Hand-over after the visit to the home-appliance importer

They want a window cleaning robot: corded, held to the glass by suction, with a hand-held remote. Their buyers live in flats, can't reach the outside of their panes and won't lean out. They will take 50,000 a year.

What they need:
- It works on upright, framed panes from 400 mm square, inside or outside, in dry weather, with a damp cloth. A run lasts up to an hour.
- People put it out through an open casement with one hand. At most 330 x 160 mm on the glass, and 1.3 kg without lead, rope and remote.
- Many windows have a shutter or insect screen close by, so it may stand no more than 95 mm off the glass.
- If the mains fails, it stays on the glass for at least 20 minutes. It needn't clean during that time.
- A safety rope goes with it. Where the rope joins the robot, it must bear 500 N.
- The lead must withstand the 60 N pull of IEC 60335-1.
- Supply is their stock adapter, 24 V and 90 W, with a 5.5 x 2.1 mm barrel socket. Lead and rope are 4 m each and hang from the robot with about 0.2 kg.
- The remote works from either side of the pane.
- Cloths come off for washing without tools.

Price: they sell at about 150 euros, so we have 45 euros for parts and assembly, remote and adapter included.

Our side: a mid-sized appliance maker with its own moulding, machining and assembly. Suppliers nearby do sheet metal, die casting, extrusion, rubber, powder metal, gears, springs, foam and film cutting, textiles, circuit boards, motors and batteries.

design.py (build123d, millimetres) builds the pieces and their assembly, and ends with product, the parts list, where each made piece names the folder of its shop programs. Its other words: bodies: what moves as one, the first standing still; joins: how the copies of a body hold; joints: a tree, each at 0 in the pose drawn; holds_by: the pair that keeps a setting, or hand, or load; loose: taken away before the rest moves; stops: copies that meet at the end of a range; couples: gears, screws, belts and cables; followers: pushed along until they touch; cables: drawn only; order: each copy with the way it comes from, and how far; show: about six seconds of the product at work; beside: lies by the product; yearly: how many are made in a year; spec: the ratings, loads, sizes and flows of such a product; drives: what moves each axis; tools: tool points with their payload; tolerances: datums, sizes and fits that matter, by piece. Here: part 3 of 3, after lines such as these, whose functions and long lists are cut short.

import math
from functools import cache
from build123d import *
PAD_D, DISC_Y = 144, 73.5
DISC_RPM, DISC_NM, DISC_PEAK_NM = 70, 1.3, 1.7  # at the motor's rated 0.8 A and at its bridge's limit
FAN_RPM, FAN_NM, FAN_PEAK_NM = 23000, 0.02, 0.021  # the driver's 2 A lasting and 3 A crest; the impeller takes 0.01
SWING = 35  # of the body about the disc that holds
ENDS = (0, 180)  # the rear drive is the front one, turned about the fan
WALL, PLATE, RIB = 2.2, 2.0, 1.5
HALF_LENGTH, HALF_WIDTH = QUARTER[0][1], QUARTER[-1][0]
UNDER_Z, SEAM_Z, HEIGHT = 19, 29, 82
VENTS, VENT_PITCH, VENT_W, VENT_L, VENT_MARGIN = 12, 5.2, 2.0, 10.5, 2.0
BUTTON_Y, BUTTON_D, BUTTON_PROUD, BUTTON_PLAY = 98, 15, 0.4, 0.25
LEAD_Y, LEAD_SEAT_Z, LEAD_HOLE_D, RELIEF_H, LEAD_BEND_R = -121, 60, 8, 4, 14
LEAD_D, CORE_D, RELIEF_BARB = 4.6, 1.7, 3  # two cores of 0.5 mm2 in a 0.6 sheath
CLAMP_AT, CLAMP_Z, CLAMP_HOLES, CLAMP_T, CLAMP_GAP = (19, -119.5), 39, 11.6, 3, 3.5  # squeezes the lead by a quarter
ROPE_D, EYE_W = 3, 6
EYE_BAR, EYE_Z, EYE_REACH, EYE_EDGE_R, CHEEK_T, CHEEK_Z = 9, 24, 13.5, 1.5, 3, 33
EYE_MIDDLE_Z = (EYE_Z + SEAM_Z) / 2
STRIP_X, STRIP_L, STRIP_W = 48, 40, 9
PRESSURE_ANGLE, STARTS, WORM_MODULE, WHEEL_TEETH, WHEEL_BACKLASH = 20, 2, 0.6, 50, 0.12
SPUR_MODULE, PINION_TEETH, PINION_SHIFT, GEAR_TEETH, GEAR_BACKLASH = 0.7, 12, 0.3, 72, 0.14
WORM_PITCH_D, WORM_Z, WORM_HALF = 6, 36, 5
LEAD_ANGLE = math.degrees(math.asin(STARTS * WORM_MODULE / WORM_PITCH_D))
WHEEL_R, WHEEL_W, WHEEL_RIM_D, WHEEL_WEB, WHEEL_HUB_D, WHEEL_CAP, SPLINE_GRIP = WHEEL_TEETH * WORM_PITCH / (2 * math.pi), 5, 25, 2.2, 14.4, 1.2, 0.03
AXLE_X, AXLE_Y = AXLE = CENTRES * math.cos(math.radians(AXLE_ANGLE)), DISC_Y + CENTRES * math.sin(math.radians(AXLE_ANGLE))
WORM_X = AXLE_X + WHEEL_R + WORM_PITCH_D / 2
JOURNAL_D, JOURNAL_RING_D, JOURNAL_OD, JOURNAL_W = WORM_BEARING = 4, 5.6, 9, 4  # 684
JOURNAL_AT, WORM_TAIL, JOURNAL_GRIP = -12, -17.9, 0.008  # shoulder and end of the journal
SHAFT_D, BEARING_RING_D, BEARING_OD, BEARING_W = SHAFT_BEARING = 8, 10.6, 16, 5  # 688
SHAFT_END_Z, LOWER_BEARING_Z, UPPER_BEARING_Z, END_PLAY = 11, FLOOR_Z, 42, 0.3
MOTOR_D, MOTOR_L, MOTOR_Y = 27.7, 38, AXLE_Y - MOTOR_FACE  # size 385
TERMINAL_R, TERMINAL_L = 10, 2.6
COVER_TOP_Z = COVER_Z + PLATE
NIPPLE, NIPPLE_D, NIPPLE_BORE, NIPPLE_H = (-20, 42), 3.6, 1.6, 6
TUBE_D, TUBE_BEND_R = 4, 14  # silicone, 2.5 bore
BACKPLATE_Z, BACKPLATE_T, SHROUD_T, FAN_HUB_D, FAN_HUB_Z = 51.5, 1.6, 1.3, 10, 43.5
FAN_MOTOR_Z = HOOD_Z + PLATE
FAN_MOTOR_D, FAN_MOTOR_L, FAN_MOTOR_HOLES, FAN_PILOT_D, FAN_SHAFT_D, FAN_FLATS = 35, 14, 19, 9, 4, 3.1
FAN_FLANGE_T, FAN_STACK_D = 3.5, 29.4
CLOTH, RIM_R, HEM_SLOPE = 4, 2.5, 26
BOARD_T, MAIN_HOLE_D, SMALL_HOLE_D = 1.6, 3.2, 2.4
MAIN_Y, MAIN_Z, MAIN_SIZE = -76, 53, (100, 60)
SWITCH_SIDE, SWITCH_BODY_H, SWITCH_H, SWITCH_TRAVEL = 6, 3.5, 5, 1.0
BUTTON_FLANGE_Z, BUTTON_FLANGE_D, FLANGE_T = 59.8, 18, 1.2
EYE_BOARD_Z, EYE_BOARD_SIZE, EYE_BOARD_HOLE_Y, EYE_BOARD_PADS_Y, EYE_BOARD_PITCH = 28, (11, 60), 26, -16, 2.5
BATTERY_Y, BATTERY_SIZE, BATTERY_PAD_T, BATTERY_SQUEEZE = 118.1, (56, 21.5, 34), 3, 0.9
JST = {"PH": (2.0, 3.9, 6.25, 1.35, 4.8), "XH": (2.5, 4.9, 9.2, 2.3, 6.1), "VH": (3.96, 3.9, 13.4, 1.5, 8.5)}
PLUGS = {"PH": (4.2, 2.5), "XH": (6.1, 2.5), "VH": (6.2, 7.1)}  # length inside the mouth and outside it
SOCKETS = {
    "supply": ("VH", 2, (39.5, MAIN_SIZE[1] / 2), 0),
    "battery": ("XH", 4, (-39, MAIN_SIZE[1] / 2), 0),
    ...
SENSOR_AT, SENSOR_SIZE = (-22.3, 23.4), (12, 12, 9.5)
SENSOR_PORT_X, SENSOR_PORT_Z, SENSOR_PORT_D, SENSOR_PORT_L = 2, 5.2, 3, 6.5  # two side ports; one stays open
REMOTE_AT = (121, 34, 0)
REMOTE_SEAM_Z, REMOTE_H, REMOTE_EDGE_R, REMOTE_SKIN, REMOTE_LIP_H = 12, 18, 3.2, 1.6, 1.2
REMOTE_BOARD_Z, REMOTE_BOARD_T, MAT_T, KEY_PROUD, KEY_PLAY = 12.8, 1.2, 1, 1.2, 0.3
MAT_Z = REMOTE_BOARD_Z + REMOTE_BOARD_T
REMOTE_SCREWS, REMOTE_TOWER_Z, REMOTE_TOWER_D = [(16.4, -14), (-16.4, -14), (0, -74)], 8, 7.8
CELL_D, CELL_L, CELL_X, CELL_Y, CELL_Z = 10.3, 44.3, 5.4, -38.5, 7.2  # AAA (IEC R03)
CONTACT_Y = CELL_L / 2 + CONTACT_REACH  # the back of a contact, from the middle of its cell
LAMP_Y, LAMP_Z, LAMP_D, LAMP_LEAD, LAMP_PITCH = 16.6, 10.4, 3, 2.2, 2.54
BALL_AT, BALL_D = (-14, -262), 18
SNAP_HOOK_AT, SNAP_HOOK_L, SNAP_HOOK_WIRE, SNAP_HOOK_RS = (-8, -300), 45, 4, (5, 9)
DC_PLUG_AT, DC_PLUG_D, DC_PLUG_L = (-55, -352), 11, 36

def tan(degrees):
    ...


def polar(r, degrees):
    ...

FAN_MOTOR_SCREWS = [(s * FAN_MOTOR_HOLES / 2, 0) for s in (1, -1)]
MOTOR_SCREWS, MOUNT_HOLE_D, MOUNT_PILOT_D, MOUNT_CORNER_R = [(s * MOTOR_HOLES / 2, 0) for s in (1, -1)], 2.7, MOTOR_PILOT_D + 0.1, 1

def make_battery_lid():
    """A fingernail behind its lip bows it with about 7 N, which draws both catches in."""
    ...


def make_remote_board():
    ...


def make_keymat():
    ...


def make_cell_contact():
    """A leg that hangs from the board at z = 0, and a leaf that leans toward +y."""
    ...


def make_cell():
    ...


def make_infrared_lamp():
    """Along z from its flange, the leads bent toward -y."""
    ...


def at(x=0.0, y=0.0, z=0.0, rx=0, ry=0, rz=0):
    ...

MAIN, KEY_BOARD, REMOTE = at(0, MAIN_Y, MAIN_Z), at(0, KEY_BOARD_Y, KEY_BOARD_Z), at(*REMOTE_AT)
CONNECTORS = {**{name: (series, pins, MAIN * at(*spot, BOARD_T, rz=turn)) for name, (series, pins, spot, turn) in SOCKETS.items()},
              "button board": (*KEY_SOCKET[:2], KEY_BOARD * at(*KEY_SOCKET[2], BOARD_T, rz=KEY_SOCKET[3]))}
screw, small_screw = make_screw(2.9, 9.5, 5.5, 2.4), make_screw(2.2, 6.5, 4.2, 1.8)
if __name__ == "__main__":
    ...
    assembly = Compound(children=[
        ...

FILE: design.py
        REMOTE * at(z=MAT_Z) * make_keymat(),  # Keymat-1
        REMOTE * at(z=REMOTE_BOARD_Z) * make_remote_board(),  # Remote board-1
        REMOTE * at(0, LAMP_Y, LAMP_Z, rx=-90) * make_infrared_lamp(),  # Infrared lamp-1
        *[REMOTE * at(0, CELL_Y, REMOTE_BOARD_Z, rz=turn) * at(x, -CONTACT_Y) * make_cell_contact() for turn in ENDS for x in (CELL_X, -CELL_X)],  # Cell contact
        *[REMOTE * at(0, CELL_Y, CELL_Z, rz=turn) * at(-CELL_X, -CELL_L / 2, rx=-90) * make_cell() for turn in ENDS],  # Cell
        REMOTE * at(0, CELL_Y) * make_battery_lid(),  # Battery lid-1
        *[REMOTE * at(x, y, REMOTE_TOWER_Z - REMOTE_SKIN, rx=180) * small_screw for x, y in REMOTE_SCREWS],  # Remote screw
    ])


# ======== Cables

def through(points, first, last):
    """A cable's way on the body: each point with its heading."""
    spots = [Vector(p) for p in points]
    ways = [Vector(first), *((b - p).normalized() + (p - a).normalized() for a, p, b in zip(spots, spots[1:], spots[2:])), Vector(last)]
    return [["body", [round(v, 2) for v in p], [round(v, 3) for v in w.normalized()]] for p, w in zip(spots, ways)]


def cable(d, finish, points, first, last):
    return {"d": d, "finish": finish, "through": through(points, first, last)}


def plug_exit(name):
    """Where the wires leave a plug, from its left to its right, and their heading."""
    series, pins, place = CONNECTORS[name]
    pitch, height = JST[series][0], JST[series][4]
    exits = [(place * at((k - (pins - 1) / 2) * pitch, PLUGS[series][1], height / 2)).position for k in range(pins)]
    return exits, (place * at(y=1)).position - place.position


def harness(name, d, colours, middle, ends, last):
    """Wires side by side from a plug, along the middle points, to their ends; a colour of None leaves a pin empty."""
    exits, first = plug_exit(name)
    wires, line = [(e, c) for e, c in zip(exits, colours) if c], through([exits[0], *middle, ends[0]], first, last)[1:-1]
    beside = lambda k: [Vector(p) + Vector(w[1], -w[0], 0).normalized() * (k - (len(wires) - 1) / 2) * (d + 0.1) for _, p, w in line]
    return [cable(d, f"{colour} PVC", [start, *beside(k), ends[k]], first, last) for k, (start, colour) in enumerate(wires)]


def motor_wires(name, side, *ways):
    """To the two terminals, from above; ways are for the red and the black wire, each with the side of its terminal."""
    exits, first = plug_exit(name)
    y, z = side * (MOTOR_Y - MOTOR_L - 1.7), WORM_Z + 0.25
    return [cable(1.3, f"{colour} PVC", [start, *middle, (side * (WORM_X + s * TERMINAL_R), y, z)], first, (0, 0, -1))
            for start, colour, (s, middle) in zip(exits, ("red", "black"), ways)]


def on_ball(side):
    return BALL_AT[0], BALL_AT[1] + side * (BALL_D / 2 - 1), BALL_D / 2


LEAD_Z, EYE_Y = CLAMP_Z + CLAMP_GAP / 2, EYE_BAR / 2 - HALF_LENGTH
LEAD_END, LEAD_DROP = (CLAMP_AT[0] + 6, CLAMP_AT[1], LEAD_Z), LEAD_SEAT_Z - PLATE - RELIEF_BARB - LEAD_Z
SENSOR_PORT = (SENSOR_AT[0] - SENSOR_PORT_X, MAIN_Y + SENSOR_AT[1] + SENSOR_SIZE[1] / 2 + SENSOR_PORT_L, MAIN_Z + BOARD_T + SENSOR_PORT_Z)
WRAP_X, WRAP_Y, WRAP_TURNS, WRAP_PITCH, WRAP_R = -14, -218, 5, 5.5, 3.2
ROPE_LOOP_R, ROPE_LOOP_Y = (SEAM_Z - EYE_Z + ROPE_D) / 2 + 0.3, EYE_BAR - EYE_EDGE_R - 0.5 - HALF_LENGTH

# Rails:  24 V 3.75 A from the adapter, through the lead, a 5 A fuse and a diode, to both H-bridges and the charger.
#         Fan rail, 24 V through a diode, or 22 V that a step-up converter makes from the battery, to the fan driver and the 3.3 V converter.
#         While the adapter is there, it lowers the converter's set point to 18.7 V, so that the battery stays full.
#         The battery reaches the step-up converter through a 4 A fuse and a load switch, which the controller holds shut only while the robot works.
#         3.3 V 0.1 A to the controller, gyro, pressure sensor, beeper, button board and receiver board.
# Loads:  front and rear drive motor: a DRV8870 each, 0.8 A at the rated torque, limited to 1.0 A, red and black wire from an XH 2 plug.
#         Fan motor: DRV10983Z, sensorless, 1.35 A from the rail at work, three wires from the XH 3 plug. With both discs at their limit, 10% high, the adapter gives 3.6 A.
#         Battery: a CN3704 charges it at 0.5 A and ends at 16.8 V, while the robot rests; plus, thermistor and minus on the XH 4 plug.
#         Button, two lamps and the upper receiver: six wires between the PH 6 plugs. Lower receiver: three wires from the PH 3 plug.
#         Pressure sensor: on the main board, with a silicone tube to the duct. There is no brake, encoder or stop button.
# The supply's and the button's wires have loops, so that the shell lies beside the chassis, on its right, while they are plugged in.
# Of the 4 m of lead and of rope only the two ends are drawn, and the rope's knots are left out
CABLES = [
    cable(LEAD_D, "black PVC",
          [LEAD_END, (*CLAMP_AT, LEAD_Z),
           *[(LEAD_DROP - x, LEAD_Y + (CLAMP_AT[1] - LEAD_Y) * (LEAD_DROP - x) / CLAMP_AT[0], LEAD_Z + LEAD_DROP - z)
             for x, z in (polar(LEAD_DROP, 90 - 15 * k) for k in range(7))],
           (0, LEAD_Y, LEAD_SEAT_Z - PLATE),
           *[(0, LEAD_Y - LEAD_BEND_R + y, LEAD_SEAT_Z + RELIEF_H + z) for y, z in (polar(LEAD_BEND_R, 15 * k) for k in range(7))],
           (-2, -160, 74), (-8, -200, 59), (-25, -255, 26), (-48, -315, 7), (*DC_PLUG_AT, DC_PLUG_D / 2)], (-1, 0, 0), (0, -1, 0)),
    *harness("supply", CORE_D, ["red", "black"],
             [(39.7, -33.5, 55.5), (41, -33.8, 48.8), (44, -41.5, 44.5), (49, -54, 37), (50, -68, 29), (47, -82, 29), (41, -94, 35), (34.8, -106, 39.5), (32, -116, LEAD_Z)],
             [Vector(LEAD_END) + Vector(0, s * CORE_D / 2, 0) for s in (-1, 1)], (-1, 0, 0)),
    *harness("battery", 1.3, ["red", "white", None, "black"], [(-34, -26, 58.5), (-30.5, -7, 58.5), (-30.5, 8, 58.5), (-33, 40, 58), (-28, 76, 52), (-20, 97, 50)],
             [(-19 + 1.5 * k, BATTERY_Y - BATTERY_SIZE[1] / 2, 50) for k in (-1, 0, 1)], (0, 1, 0)),
    *harness("fan", 1.3, ["yellow", "blue", "green"], [(-2.5, -28, 58)], [(2 * k, -FAN_MOTOR_D / 2 - 1, FAN_MOTOR_Z + 2) for k in (-1, 0, 1)], (0, 1, 0)),
    *harness("button", 0.9, ["red", "black", "white", "white", "white", "white"],
             [(19, -25, 59), (27, -6, 61), (27.5, 10, 61), (37, 36, 61), (42, 58, 58), (41, 78, 55), (32, 86, 54), (23.5, 78, 55), (22, 56, 58), (19, 41, 59), (10, 34.5, 59), (1.5, 39.5, 58.5)],
             plug_exit("button board")[0][::-1], (0, 1, 0)),
    *harness("receiver", 0.9, ["red", "black", "white"], [(56.3, -77.5, 53.5), (56, -64, 47.5), (54.5, -46, 41), (50, -31, 37), (48, -21, 36)],
             [(STRIP_X + EYE_BOARD_PITCH * k, EYE_BOARD_PADS_Y, EYE_BOARD_Z + BOARD_T) for k in (-1, 0, 1)], (0, 0, -1)),
    *motor_wires("front motor", 1, (-1, [(28.5, -20, 58), (30.3, -6, 57.4), (30.3, 10, 57.4), (32.5, 24, 56.5), (34, 29.5, 49)]),
                 (1, [(30.5, -20, 58), (31.9, -6, 57.4), (32, 10, 57.4), (37, 23, 57), (46, 28.5, 53), (53, 30, 45)])),
    *motor_wires("rear motor", -1, (1, [(-57.2, -80.5, 54.5), (-57.3, -66, 49.5), (-56, -42, 48.5), (-54.5, -31.5, 46)]),
                 (-1, [(-56.5, -76.5, 56), (-55, -64, 53), (-50, -44, 52.5), (-41, -32, 51.5), (-34.5, -29.5, 45)])),
    # the pressure tube is pushed over port and nipple, and is drawn to their tips
    cable(TUBE_D, "clear silicone", [SENSOR_PORT, (-26.5, -14, 63), (-26.5, 8, 65),
                                     *[(NIPPLE[0] - (TUBE_BEND_R - y) / 5, NIPPLE[1] - TUBE_BEND_R + y, COVER_TOP_Z + NIPPLE_H + z)
                                       for y, z in (polar(TUBE_BEND_R, 90 - 30 * k) for k in range(4))]],
          (0, 1, 0), (0, 0, -1)),
    # the safety rope: a loop round the rim's bar, a knot in the stopper ball, and on to the snap hook
    cable(ROPE_D, "black rope",
          [(0, -146, 20), (0, -139, 27.5), (0, -HALF_LENGTH, EYE_MIDDLE_Z + ROPE_LOOP_R),
           *[(0, ROPE_LOOP_Y + y, EYE_MIDDLE_Z + z) for y, z in (polar(ROPE_LOOP_R, 90 - 45 * k) for k in range(5))], (0, -HALF_LENGTH, EYE_MIDDLE_Z - ROPE_LOOP_R - 0.2),
           (0, -146, 17.5), (-2, -160, 9), (-9, -190, 4), (WRAP_X, WRAP_Y, WRAP_R + 1.5), (WRAP_X, WRAP_Y - 26, WRAP_R + 2.5), on_ball(1)], (0, 1, 1), (0, -1, 0)),
    cable(ROPE_D, "black rope",
          [on_ball(-1), (SNAP_HOOK_AT[0] - 2, SNAP_HOOK_AT[1] + 17, 6), (SNAP_HOOK_AT[0], SNAP_HOOK_AT[1] + 4, 5.7), (*SNAP_HOOK_AT, 1.6)], (0, -1, 0), (0, 0, -1)),
    cable(ROPE_D, "white rope",
          [(WRAP_X + x, WRAP_Y - WRAP_PITCH * k / 4, WRAP_R + 1.7 + z) for k, (x, z) in enumerate(polar(WRAP_R, 90 * k) for k in range(4 * WRAP_TURNS + 1))],
          (0, -0.3, 1), (0, -0.3, 1)),
]


# ======== Product

def copies(name, count):
    return [f"{name}-{k + 1}" for k in range(count)]


def made(name, material, finish, **more):
    return {name: {"folder": name.lower().replace(" ", "_"), "material": material, "finish": finish, **more}}


def bought(names, what, **more):
    return {name: {"bought": what, **more} for name in names}


def put(names, way=None, travel=None, **more):
    return {"put": [names] if isinstance(names, str) else names, **({"from": way, "travel": travel} if way else {}), **more}


def tapped(d, pitch, spots, z0, z1):
    return [{"male": False, "d": d, "pitch": pitch, "from": [x, y, z0], "to": [x, y, z1]} for x, y in spots]


DRIVE_MOTOR = "brushed DC motor RS-385 24 V, 12 mN m at 10500 rpm and 0.8 A, shaft with two flats, with suppression capacitor"

FAN_MOTOR = "brushless outer-rotor motor 35 x 14, 4 poles, 1200 rpm/V, 24 V 48 W 23000 rpm, two ball bearings"
UP, DOWN = [0, 0, 1], [0, 0, -1]
SIDES = {"front": (1, 1), "rear": (2, -1)}  # number of the copies, and the sign of y
PLUGGED = {"supply": "Supply {}-1", "battery": "Battery {}-1", "fan": "Fan {}-1", "front motor": "Motor {}-1", "rear motor": "Motor {}-2",
           "button": "Panel {}-1", "receiver": "Receiver {}-1", "button board": "Panel {}-2"}
SHAFT_BEARINGS = {n: (2 * n - 1, 2 * n) for n in (1, 2)}  # lower, upper


def bearing(k):
    return [f"Shaft bearing inner ring-{k}", f"Shaft bearing outer ring-{k}"]


def plug_in(name):
    return put(PLUGGED[name].format("plug"), [round(v) for v in plug_exit(name)[1]], PLUGS[CONNECTORS[name][0]][0] + 0.2)


def drive_steps(end, n, s):
    tail = [0, s, 0]
    return [
        put(f"Pinion axle-{n}", UP, 25),
        {"group": f"{end} motor", "steps": [
            put([f"Drive motor-{n}", f"Drive motor armature-{n}"]), put(f"Motor plate-{n}", tail, 12), put([f"Motor screw-{2 * n - 1}", f"Motor screw-{2 * n}"], tail, 10),
            {"group": f"{end} worm", "steps": [
                put(f"Worm-{n}"), put([f"Worm bearing inner ring-{n}", f"Worm bearing outer ring-{n}"], tail, 10), put(f"Worm clip-{n}", [-s, 0, 0], 8)]},
            put(f"@{end} worm", tail, 10)]},
        put(f"@{end} motor", UP, 40),
        {"group": f"{end} shaft", "steps": [
            put(f"Output shaft-{n}"), put(f"Output gear-{n}", UP, 25), put(bearing(SHAFT_BEARINGS[n][1]), UP, 10), put(bearing(SHAFT_BEARINGS[n][0]), DOWN, 20)]},
        put(f"@{end} shaft", UP, 45),
        {"group": f"{end} pinion", "steps": [put(f"Pinion-{n}"), put(f"Worm wheel-{n}", UP, 10)]},
        put(f"@{end} pinion", path=[[0, 0, 3], [0, 0, 20]], lead=2 * math.pi * WHEEL_R / tan(LEAD_ANGLE), at=[s * AXLE_X, s * AXLE_Y, WORM_Z])]


def disc_steps(end, n):
    return [{"group": f"{end} seal", "steps": [put(f"Rotary seal-{n}"), put(f"Slip ring-{n}", DOWN, 10)]}, put(f"@{end} seal", DOWN, 15),
            put(f"Drive disc-{n}", DOWN, 20), put(f"Hub washer-{n}", DOWN, 10), put(f"Hub screw-{n}", DOWN, 20),
            {"group": f"{end} pad", "steps": [put(f"Pad ring-{n}"), put(f"Pad-{n}", DOWN, 20), put(f"Pad elastic-{n}", UP, 10)]}, put(f"@{end} pad", DOWN, 20)]


SHELL_PLUGS = ("supply", "button")

# The rope is tied on, and the lead, wires and tube are laid, before the shell is closed; cables have no steps
ORDER = [
    put("Chassis-1"), put("Receiver window-1", UP, 30), put("Receiver board-1", UP, 30), put(copies("Receiver board screw", 2), UP, 25),
    *[step for end, (n, s) in SIDES.items() for step in drive_steps(end, n, s)],
    {"group": "cover", "steps": [put("Duct cover-1"), put("Duct gasket-1", DOWN, 15)]},
    put("@cover", UP, 25), put(copies("Cover screw", 6), UP, 15),
    {"group": "fan", "steps": [
        put("Fan hood-1"), put(["Fan motor stator-1", "Fan motor rotor-1"], UP, 35), put(copies("Fan motor screw", 2), DOWN, 20),
        {"group": "impeller", "steps": [put("Impeller bush-1"), put("Impeller wheel-1", UP, 15), put("Impeller shroud-1", DOWN, 15)]},
        put("@impeller", DOWN, 20), put("Impeller nut-1", DOWN, 15), put("Fan guard-1", UP, 10), put(copies("Fan guard screw", 2), UP, 10)]},
    put("@fan", UP, 25), put(copies("Hood screw", 4), UP, 20),
    put("Battery-1", UP, 35), put("Battery pad-1", UP, 10),
    {"group": "main board", "steps": [put("Main board-1"), put(["Pressure sensor-1", *(PLUGGED[name].format("socket") for name in SOCKETS)], UP, 10)]},
    put("@main board", UP, 25), put(copies("Main board screw", 4), UP, 15),
    *[plug_in(name) for name in SOCKETS if name not in SHELL_PLUGS],
    {"group": "shell", "steps": [
        put("Top shell-1"), put("Strain relief-1", UP, 10), put("Cord clamp-1", DOWN, 20), put(copies("Cord clamp screw", 2), DOWN, 25),
        put("Light window-1", DOWN, 45), put("Power button-1", DOWN, 45),
        {"group": "button board", "steps": [put("Button board-1"), put(["Switch-1", "Switch plunger-1"], UP, 10), put("Panel socket-2", UP, 10), plug_in("button board")]},
        put("@button board", DOWN, 35), put(copies("Button board screw", 3), DOWN, 35)]},
    *[plug_in(name) for name in SHELL_PLUGS],
    put("@shell", UP, 55), put(copies("Shell screw", 6), DOWN, 45),
    *[step for end, (n, _) in SIDES.items() for step in disc_steps(end, n)],
    put("Stopper ball-1", UP, 20), put("Snap hook-1", UP, 20), put("DC plug-1", UP, 20),
    {"group": "remote", "steps": [
        put("Remote top-1"), put("Keymat-1", DOWN, 15),
        {"group": "remote board", "steps": [put("Remote board-1"), put(["Infrared lamp-1", *copies("Cell contact", 4)], DOWN, 10)]},
        put("@remote board", DOWN, 15), put("Remote base-1", DOWN, 20), put(copies("Remote screw", 3), DOWN, 15),
        put(copies("Cell", 2), DOWN, 15), put("Battery lid-1", DOWN, 15)]},
    put("@remote", UP, 25),
]


def put_in(steps):
    """The copies that these steps put."""
    return [name for step in steps for name in (put_in(step["steps"]) if "group" in step else step["put"]) if not name.startswith("@")]


LINKS = {
    **{f"{end} disc": [*(f"{name}-{n}" for name in ("Drive disc", "Output shaft", "Output gear", "Hub washer", "Hub screw", "Pad ring", "Pad", "Pad elastic")),
                       *(f"Shaft bearing inner ring-{k}" for k in SHAFT_BEARINGS[n])] for end, (n, _) in reversed(SIDES.items())},
    **{f"{end} pinion": [f"Pinion-{n}", f"Worm wheel-{n}"] for end, (n, _) in SIDES.items()},
    **{f"{end} worm": [f"{name}-{n}" for name in ("Worm", "Drive motor armature", "Worm bearing inner ring", "Worm clip")] for end, (n, _) in SIDES.items()},
    "fan": ["Fan motor rotor-1", "Impeller wheel-1", "Impeller bush-1", "Impeller shroud-1", "Impeller nut-1"],
    "button": ["Power button-1"],
    "switch": ["Switch plunger-1"],
    "remote": put_in([step for step in ORDER if step.get("group") == "remote"]),
}
BODY = [name for name in put_in(ORDER) if not any(name in names for names in LINKS.values())]

product = {
    "name": "Twin-disc window cleaning robot",
    "yearly": 50000,
    "pieces": {
        **made("Chassis", "ABS", "#b4b0ab plastic"),
        **made("Top shell", "ABS", "#161413 plastic"),
        **made("Power button", "ABS", "#55524f plastic"),
        **made("Light window", "PC", "white plastic"),
        **made("Receiver window", "PC", "#140d0d plastic"),
        **made("Strain relief", "TPE", "black rubber"),
        **made("Cord clamp", "PA6-GF30", "#2b2b2b plastic"),
        **made("Duct gasket", "foam", "dark grey foam"),
        **made("Duct cover", "ABS", "#1c1c1c plastic"),
        **made("Fan hood", "PA6-GF30", "#2b2b2b plastic"),
        **made("Fan guard", "PC", "#1c1c1c plastic"),
        **made("Impeller wheel", "PC", "#d8d4c8 plastic"),
        **made("Impeller shroud", "PC", "#d8d4c8 plastic"),
        **made("Impeller bush", "brass C360", "brass"),
        **made("Motor plate", "galvanised steel DX51D", "zinc steel"),
        **made("Worm", "brass C360", "brass"),
        **made("Worm wheel", "acetal (POM)", "white plastic"),
        **made("Pinion", "sintered bronze", "brass"),
        **made("Output gear", "acetal (POM)", "white plastic"),
        **made("Output shaft", "stainless steel 303", "stainless steel"),
        **made("Rotary seal", "foam", "dark grey foam"),  # soft, closed-cell: 12 N when squeezed
        **made("Slip ring", "PET", "#1c1c1c plastic", flexible=True),
        **made("Drive disc", "ABS", "#1c1c1c plastic"),
        **made("Pad ring", "ABS", "#1c1c1c plastic"),
        **made("Pad", "fabric", "#77706a fabric"),  # microfibre pile; the gathers and stitches of its hem are left out
        **made("Battery pad", "foam", "dark grey foam"),
        **made("Main board", "FR4", "green"),
        **made("Button board", "FR4", "green"),
        **made("Receiver board", "FR4", "green"),
        **made("Remote base", "ABS", "#2e2b29 plastic"),
        **made("Remote top", "ABS", "#2e2b29 plastic"),
        **made("Battery lid", "ABS", "#2e2b29 plastic"),
        **made("Keymat", "silicone", "#4a4744 rubber"),  # its pills conduct, and its keys, which sink 0.6, have no joints
        **made("Remote board", "FR4", "green"),
        **made("Cell contact", "phosphor bronze", "nickel", flexible=True),
        **bought(["Drive motor"], DRIVE_MOTOR, material="steel", finish="zinc steel", grams=48, threads=tapped(2.5, 0.45, MOTOR_SCREWS, 0, 4)),
        **bought(["Drive motor armature"], DRIVE_MOTOR, material="steel", finish="steel", grams=26),
        **bought(["Fan motor stator"], FAN_MOTOR, material="steel", finish="aluminium", grams=40, threads=tapped(3, 0.5, FAN_MOTOR_SCREWS, 0, FAN_FLANGE_T)),
        **bought(["Fan motor rotor"], FAN_MOTOR, material="steel", finish="blackened steel", grams=26,
                 threads=[{"male": True, "d": 3, "pitch": 0.5, "from": [0, 0, FAN_HUB_Z - FAN_MOTOR_Z + 0.5], "to": [0, 0, FAN_HUB_Z - FAN_MOTOR_Z - 5]}]),
        **bought(["Battery"], "lithium-ion battery pack 4S 14.4 V 1 Ah with protection board and thermistor", material="plastic", finish="#2d62b5 plastic", grams=88),
        **bought(["Pressure sensor"], "differential pressure sensor XGZP6899D 3.3 V 5 kPa", material="plastic", finish="black plastic", grams=1),
        **bought(["Switch", "Switch plunger"], "long-travel tactile switch 6 x 6 x 5, 1 mm, 3.5 N, with return spring", material="plastic", finish="black plastic", grams=0.2),
        **{f"{name} {half}": {"bought": f"JST {series} {pins}-pin {kind}", "material": "PA6", "finish": "white plastic", "grams": 0.3 * pins}
           for name, series, pins in (("Supply", "VH", 2), ("Battery", "XH", 4), ("Fan", "XH", 3), ("Motor", "XH", 2), ("Panel", "PH", 6), ("Receiver", "PH", 3))
           for half, kind in (("socket", "side-entry header"), ("plug", "crimp housing"))},
        **bought(["DC plug"], "DC barrel plug 5.5 x 2.1 with locking nut, 24 V 5 A", material="PVC", finish="black plastic", grams=8),
        **bought(["Snap hook"], "snap hook 4 x 45, stainless", material="stainless steel 304", finish="stainless steel", grams=10),
        **bought(["Stopper ball"], "rope stopper ball 18", material="PA6", finish="black plastic", grams=3),
        **bought(["Infrared lamp"], "infrared LED 3 mm 940 nm, leads bent", material="plastic", finish="clear", grams=0.2),
        **bought(["Cell"], "CELL AAA", grams=11.5),
        **bought(["Shaft bearing inner ring", "Shaft bearing outer ring"], "BEARING 688"),  # 688-2RS: the lower one's seals close the vacuum
        **bought(["Worm bearing inner ring", "Worm bearing outer ring"], "BEARING 684"),
        **bought(["Pinion axle"], "hardened dowel pin ISO 8734 3 x 24", material="bearing steel 100Cr6", finish="steel", grams=1.3),
        **bought(["Pad elastic"], "elastic band 3 x 0.8, loop of 300", material="rubber", finish="#77706a fabric", grams=1),
        **bought(["Worm clip"], "DIN6799 3.2"),
        **bought(["Shell screw", "Cover screw", "Main board screw", "Cord clamp screw"], "TAPPING 2.9x9.5"),
        **bought(["Hood screw"], "TAPPING 2.9x13"),
        **bought(["Button board screw", "Receiver board screw", "Fan guard screw", "Remote screw"], "TAPPING 2.2x6.5"),
        **bought(["Motor screw"], "ISO7045 M2.5x4 with nylon patch"),
        **bought(["Fan motor screw"], "ISO7045 M3x5 with nylon patch"),
        **bought(["Hub screw"], "ISO7045 M4x10 with nylon patch"),
        **bought(["Hub washer"], "ISO7089 M4"),
        **bought(["Impeller nut"], "ISO10511 M3"),
    },
    "bodies": {**LINKS, "body": BODY},
    "joins": [
        # the gear sits on a knurl, the wheel is 0.03 tight on the pinion's teeth and the axle in the chassis; the shaft's journals, which are k6, are drawn at size
        *[join for n in (1, 2) for join in (
            [f"Worm bearing inner ring-{n}", f"Worm-{n}", "press"], [f"Worm wheel-{n}", f"Pinion-{n}", "press"], [f"Pinion axle-{n}", "Chassis-1", "press"],
            [f"Output gear-{n}", f"Output shaft-{n}", "press"], *[[f"Shaft bearing inner ring-{k}", f"Output shaft-{n}", "press"] for k in SHAFT_BEARINGS[n]],
            [f"Rotary seal-{n}", "Chassis-1", "glue"], [f"Slip ring-{n}", f"Rotary seal-{n}", "glue"],
            [f"Pad ring-{n}", f"Drive disc-{n}", "snap"], [f"Pad elastic-{n}", f"Pad-{n}", "sew"])],
        ["Impeller wheel-1", "Impeller bush-1", "overmould"],
        ["Impeller shroud-1", "Impeller wheel-1", "weld"],  # ultrasonically, and then balanced; the blades' energy directors are left out
        ["Duct gasket-1", "Duct cover-1", "glue"], ["Receiver window-1", "Chassis-1", "glue"], ["Light window-1", "Top shell-1", "glue"],
        ["Battery pad-1", "Battery-1", "glue"], ["Strain relief-1", "Top shell-1", "snap"], ["Battery lid-1", "Remote base-1", "snap"],
        ["Pressure sensor-1", "Main board-1", "solder"], ["Switch-1", "Button board-1", "solder"], ["Infrared lamp-1", "Remote board-1", "solder"],
        *[[contact, "Remote board-1", "solder"] for contact in copies("Cell contact", 4)],
        *[[name.format("socket"), "Main board-1" if key in SOCKETS else "Button board-1", "solder"] for key, name in PLUGGED.items()],
        *[[name.format("plug"), name.format("socket"), "press"] for name in PLUGGED.values()],  # they click in behind small ramps
    ],
    "joints": [
        {"name": "rear disc", "type": "hinge", "on": "rear disc", "moves": "body", "at": [0, -DISC_Y, WORM_Z], "axis": DOWN},
        {"name": "front disc", "type": "hinge", "on": "body", "moves": "front disc", "at": [0, DISC_Y, WORM_Z], "axis": UP},
        *[{"name": f"{end} pinion", "type": "hinge", "on": "body", "moves": f"{end} pinion", "at": [s * AXLE_X, s * AXLE_Y, WORM_Z], "axis": UP} for end, (_, s) in SIDES.items()],
        *[{"name": f"{end} worm", "type": "hinge", "on": "body", "moves": f"{end} worm", "at": [s * WORM_X, s * AXLE_Y, WORM_Z], "axis": [0, -s, 0]} for end, (_, s) in SIDES.items()],
        {"name": "fan", "type": "hinge", "on": "body", "moves": "fan", "at": [0, 0, FAN_MOTOR_Z], "axis": UP},
        *[{"name": name, "type": "slide", "on": "body", "moves": name, "at": [0, BUTTON_Y, BUTTON_FLANGE_Z], "axis": DOWN, "range": [0, SWITCH_TRAVEL],
           "holds_by": ["Switch plunger-1", "Switch-1"]} for name in ("button", "switch")],  # the switch's own spring returns both
        {"name": "remote", "type": "slide", "on": "rear disc", "moves": "remote", "at": list(REMOTE_AT), "axis": UP, "range": [0, 100], "loose": True},
    ],
    "stops": [{"joint": "button", "at": 0, "between": ["Power button-1", "Top shell-1"]},
              {"joint": "switch", "at": SWITCH_TRAVEL, "between": ["Switch plunger-1", "Switch-1"]}],
    "followers": [{"joint": "switch", "between": ["Switch plunger-1", "Power button-1"], "toward": -1}],
    "couples": [couple for end, (n, _) in SIDES.items() for couple in (
        {"follows": f"{end} pinion", "drive": f"{end} disc", "ratio": -GEAR_TEETH / PINION_TEETH, "between": [f"Pinion-{n}", f"Output gear-{n}"]},
        {"follows": f"{end} worm", "drive": f"{end} pinion", "ratio": WHEEL_TEETH / STARTS, "between": [f"Worm-{n}", f"Worm wheel-{n}"]})],
    "drives": [  # a disc gets 12 mN m x 150 x 0.72 from its greased gears
        *[{"joint": f"{end} disc", "by": [f"Drive motor-{n}", f"Drive motor armature-{n}"], "rated": DISC_NM, "peak": DISC_PEAK_NM, "speed": 6 * DISC_RPM}
          for end, (n, _) in SIDES.items()],
        {"joint": "fan", "by": ["Fan motor stator-1", "Fan motor rotor-1"], "rated": FAN_NM, "peak": FAN_PEAK_NM, "speed": 6 * FAN_RPM},
    ],
    "tools": [{"on": "Chassis-1", "at": [0, EYE_Y, EYE_Z], "payload_kg": 0.2}],  # its hanging lead and rope
    "tolerances": {  # the bearings' journals are k6: the worm's is drawn within that band; the shaft's, which start 0.001 over size, are drawn at size
        "Output shaft": {"features": [{"at": [SHAFT_D / 2, 0, z - SHAFT_END_Z + BEARING_W / 2], "size": [0, 0.01]} for z in (LOWER_BEARING_Z, UPPER_BEARING_Z)]},
        "Worm": {"features": [{"at": [JOURNAL_D / 2, 0, JOURNAL_AT - JOURNAL_W / 2], "size": [-0.007, 0.001]}]}},
    "cables": CABLES,
    "beside": ["Remote base-1"],
    "order": ORDER,
    "show": [
        {"move": {"button": SWITCH_TRAVEL}, "seconds": 0.3},
        {"move": {"button": 0, "fan": 720}, "light": True, "seconds": 0.6},
        {"move": {"rear disc": -SWING, "front disc": -540, "fan": 5400}, "seconds": 1.5, "steady": True},
        {"move": {"rear disc": 0, "front disc": 0, "fan": 10080}, "seconds": 1.5, "steady": True},
        {"move": {"rear disc": -SWING, "front disc": -540, "fan": 14760}, "seconds": 1.5, "steady": True},
        {"move": {"rear disc": 0, "front disc": 0, "fan": 19440}, "seconds": 1.5, "steady": True},
    ],
    "spec": {
        "size": [None, None, HEIGHT],
        "grams": 1100 + 55,
        "volts": 24, "watts": 90,
        "loads": [{"on": "Chassis-1", "newtons": 500, "way": [0, -1, 0], "at": [0, EYE_BAR - HALF_LENGTH, EYE_MIDDLE_Z]},
                  {"on": "Cord clamp-1", "newtons": 60, "way": [-1, 0, 0]},  # the pull on the lead of IEC 60335-1
                  *[{"joint": f"{end} disc", "newton_metres": DISC_NM} for end in SIDES]],
        "flows": [{"of": "air", "bar": 0.025, "in": [20, s * (DISC_Y + 10), CLOTH + 2], "out": [-48, VENT_PITCH / 2, 62], "bore": 2} for s in (1, -1)],
    },
}
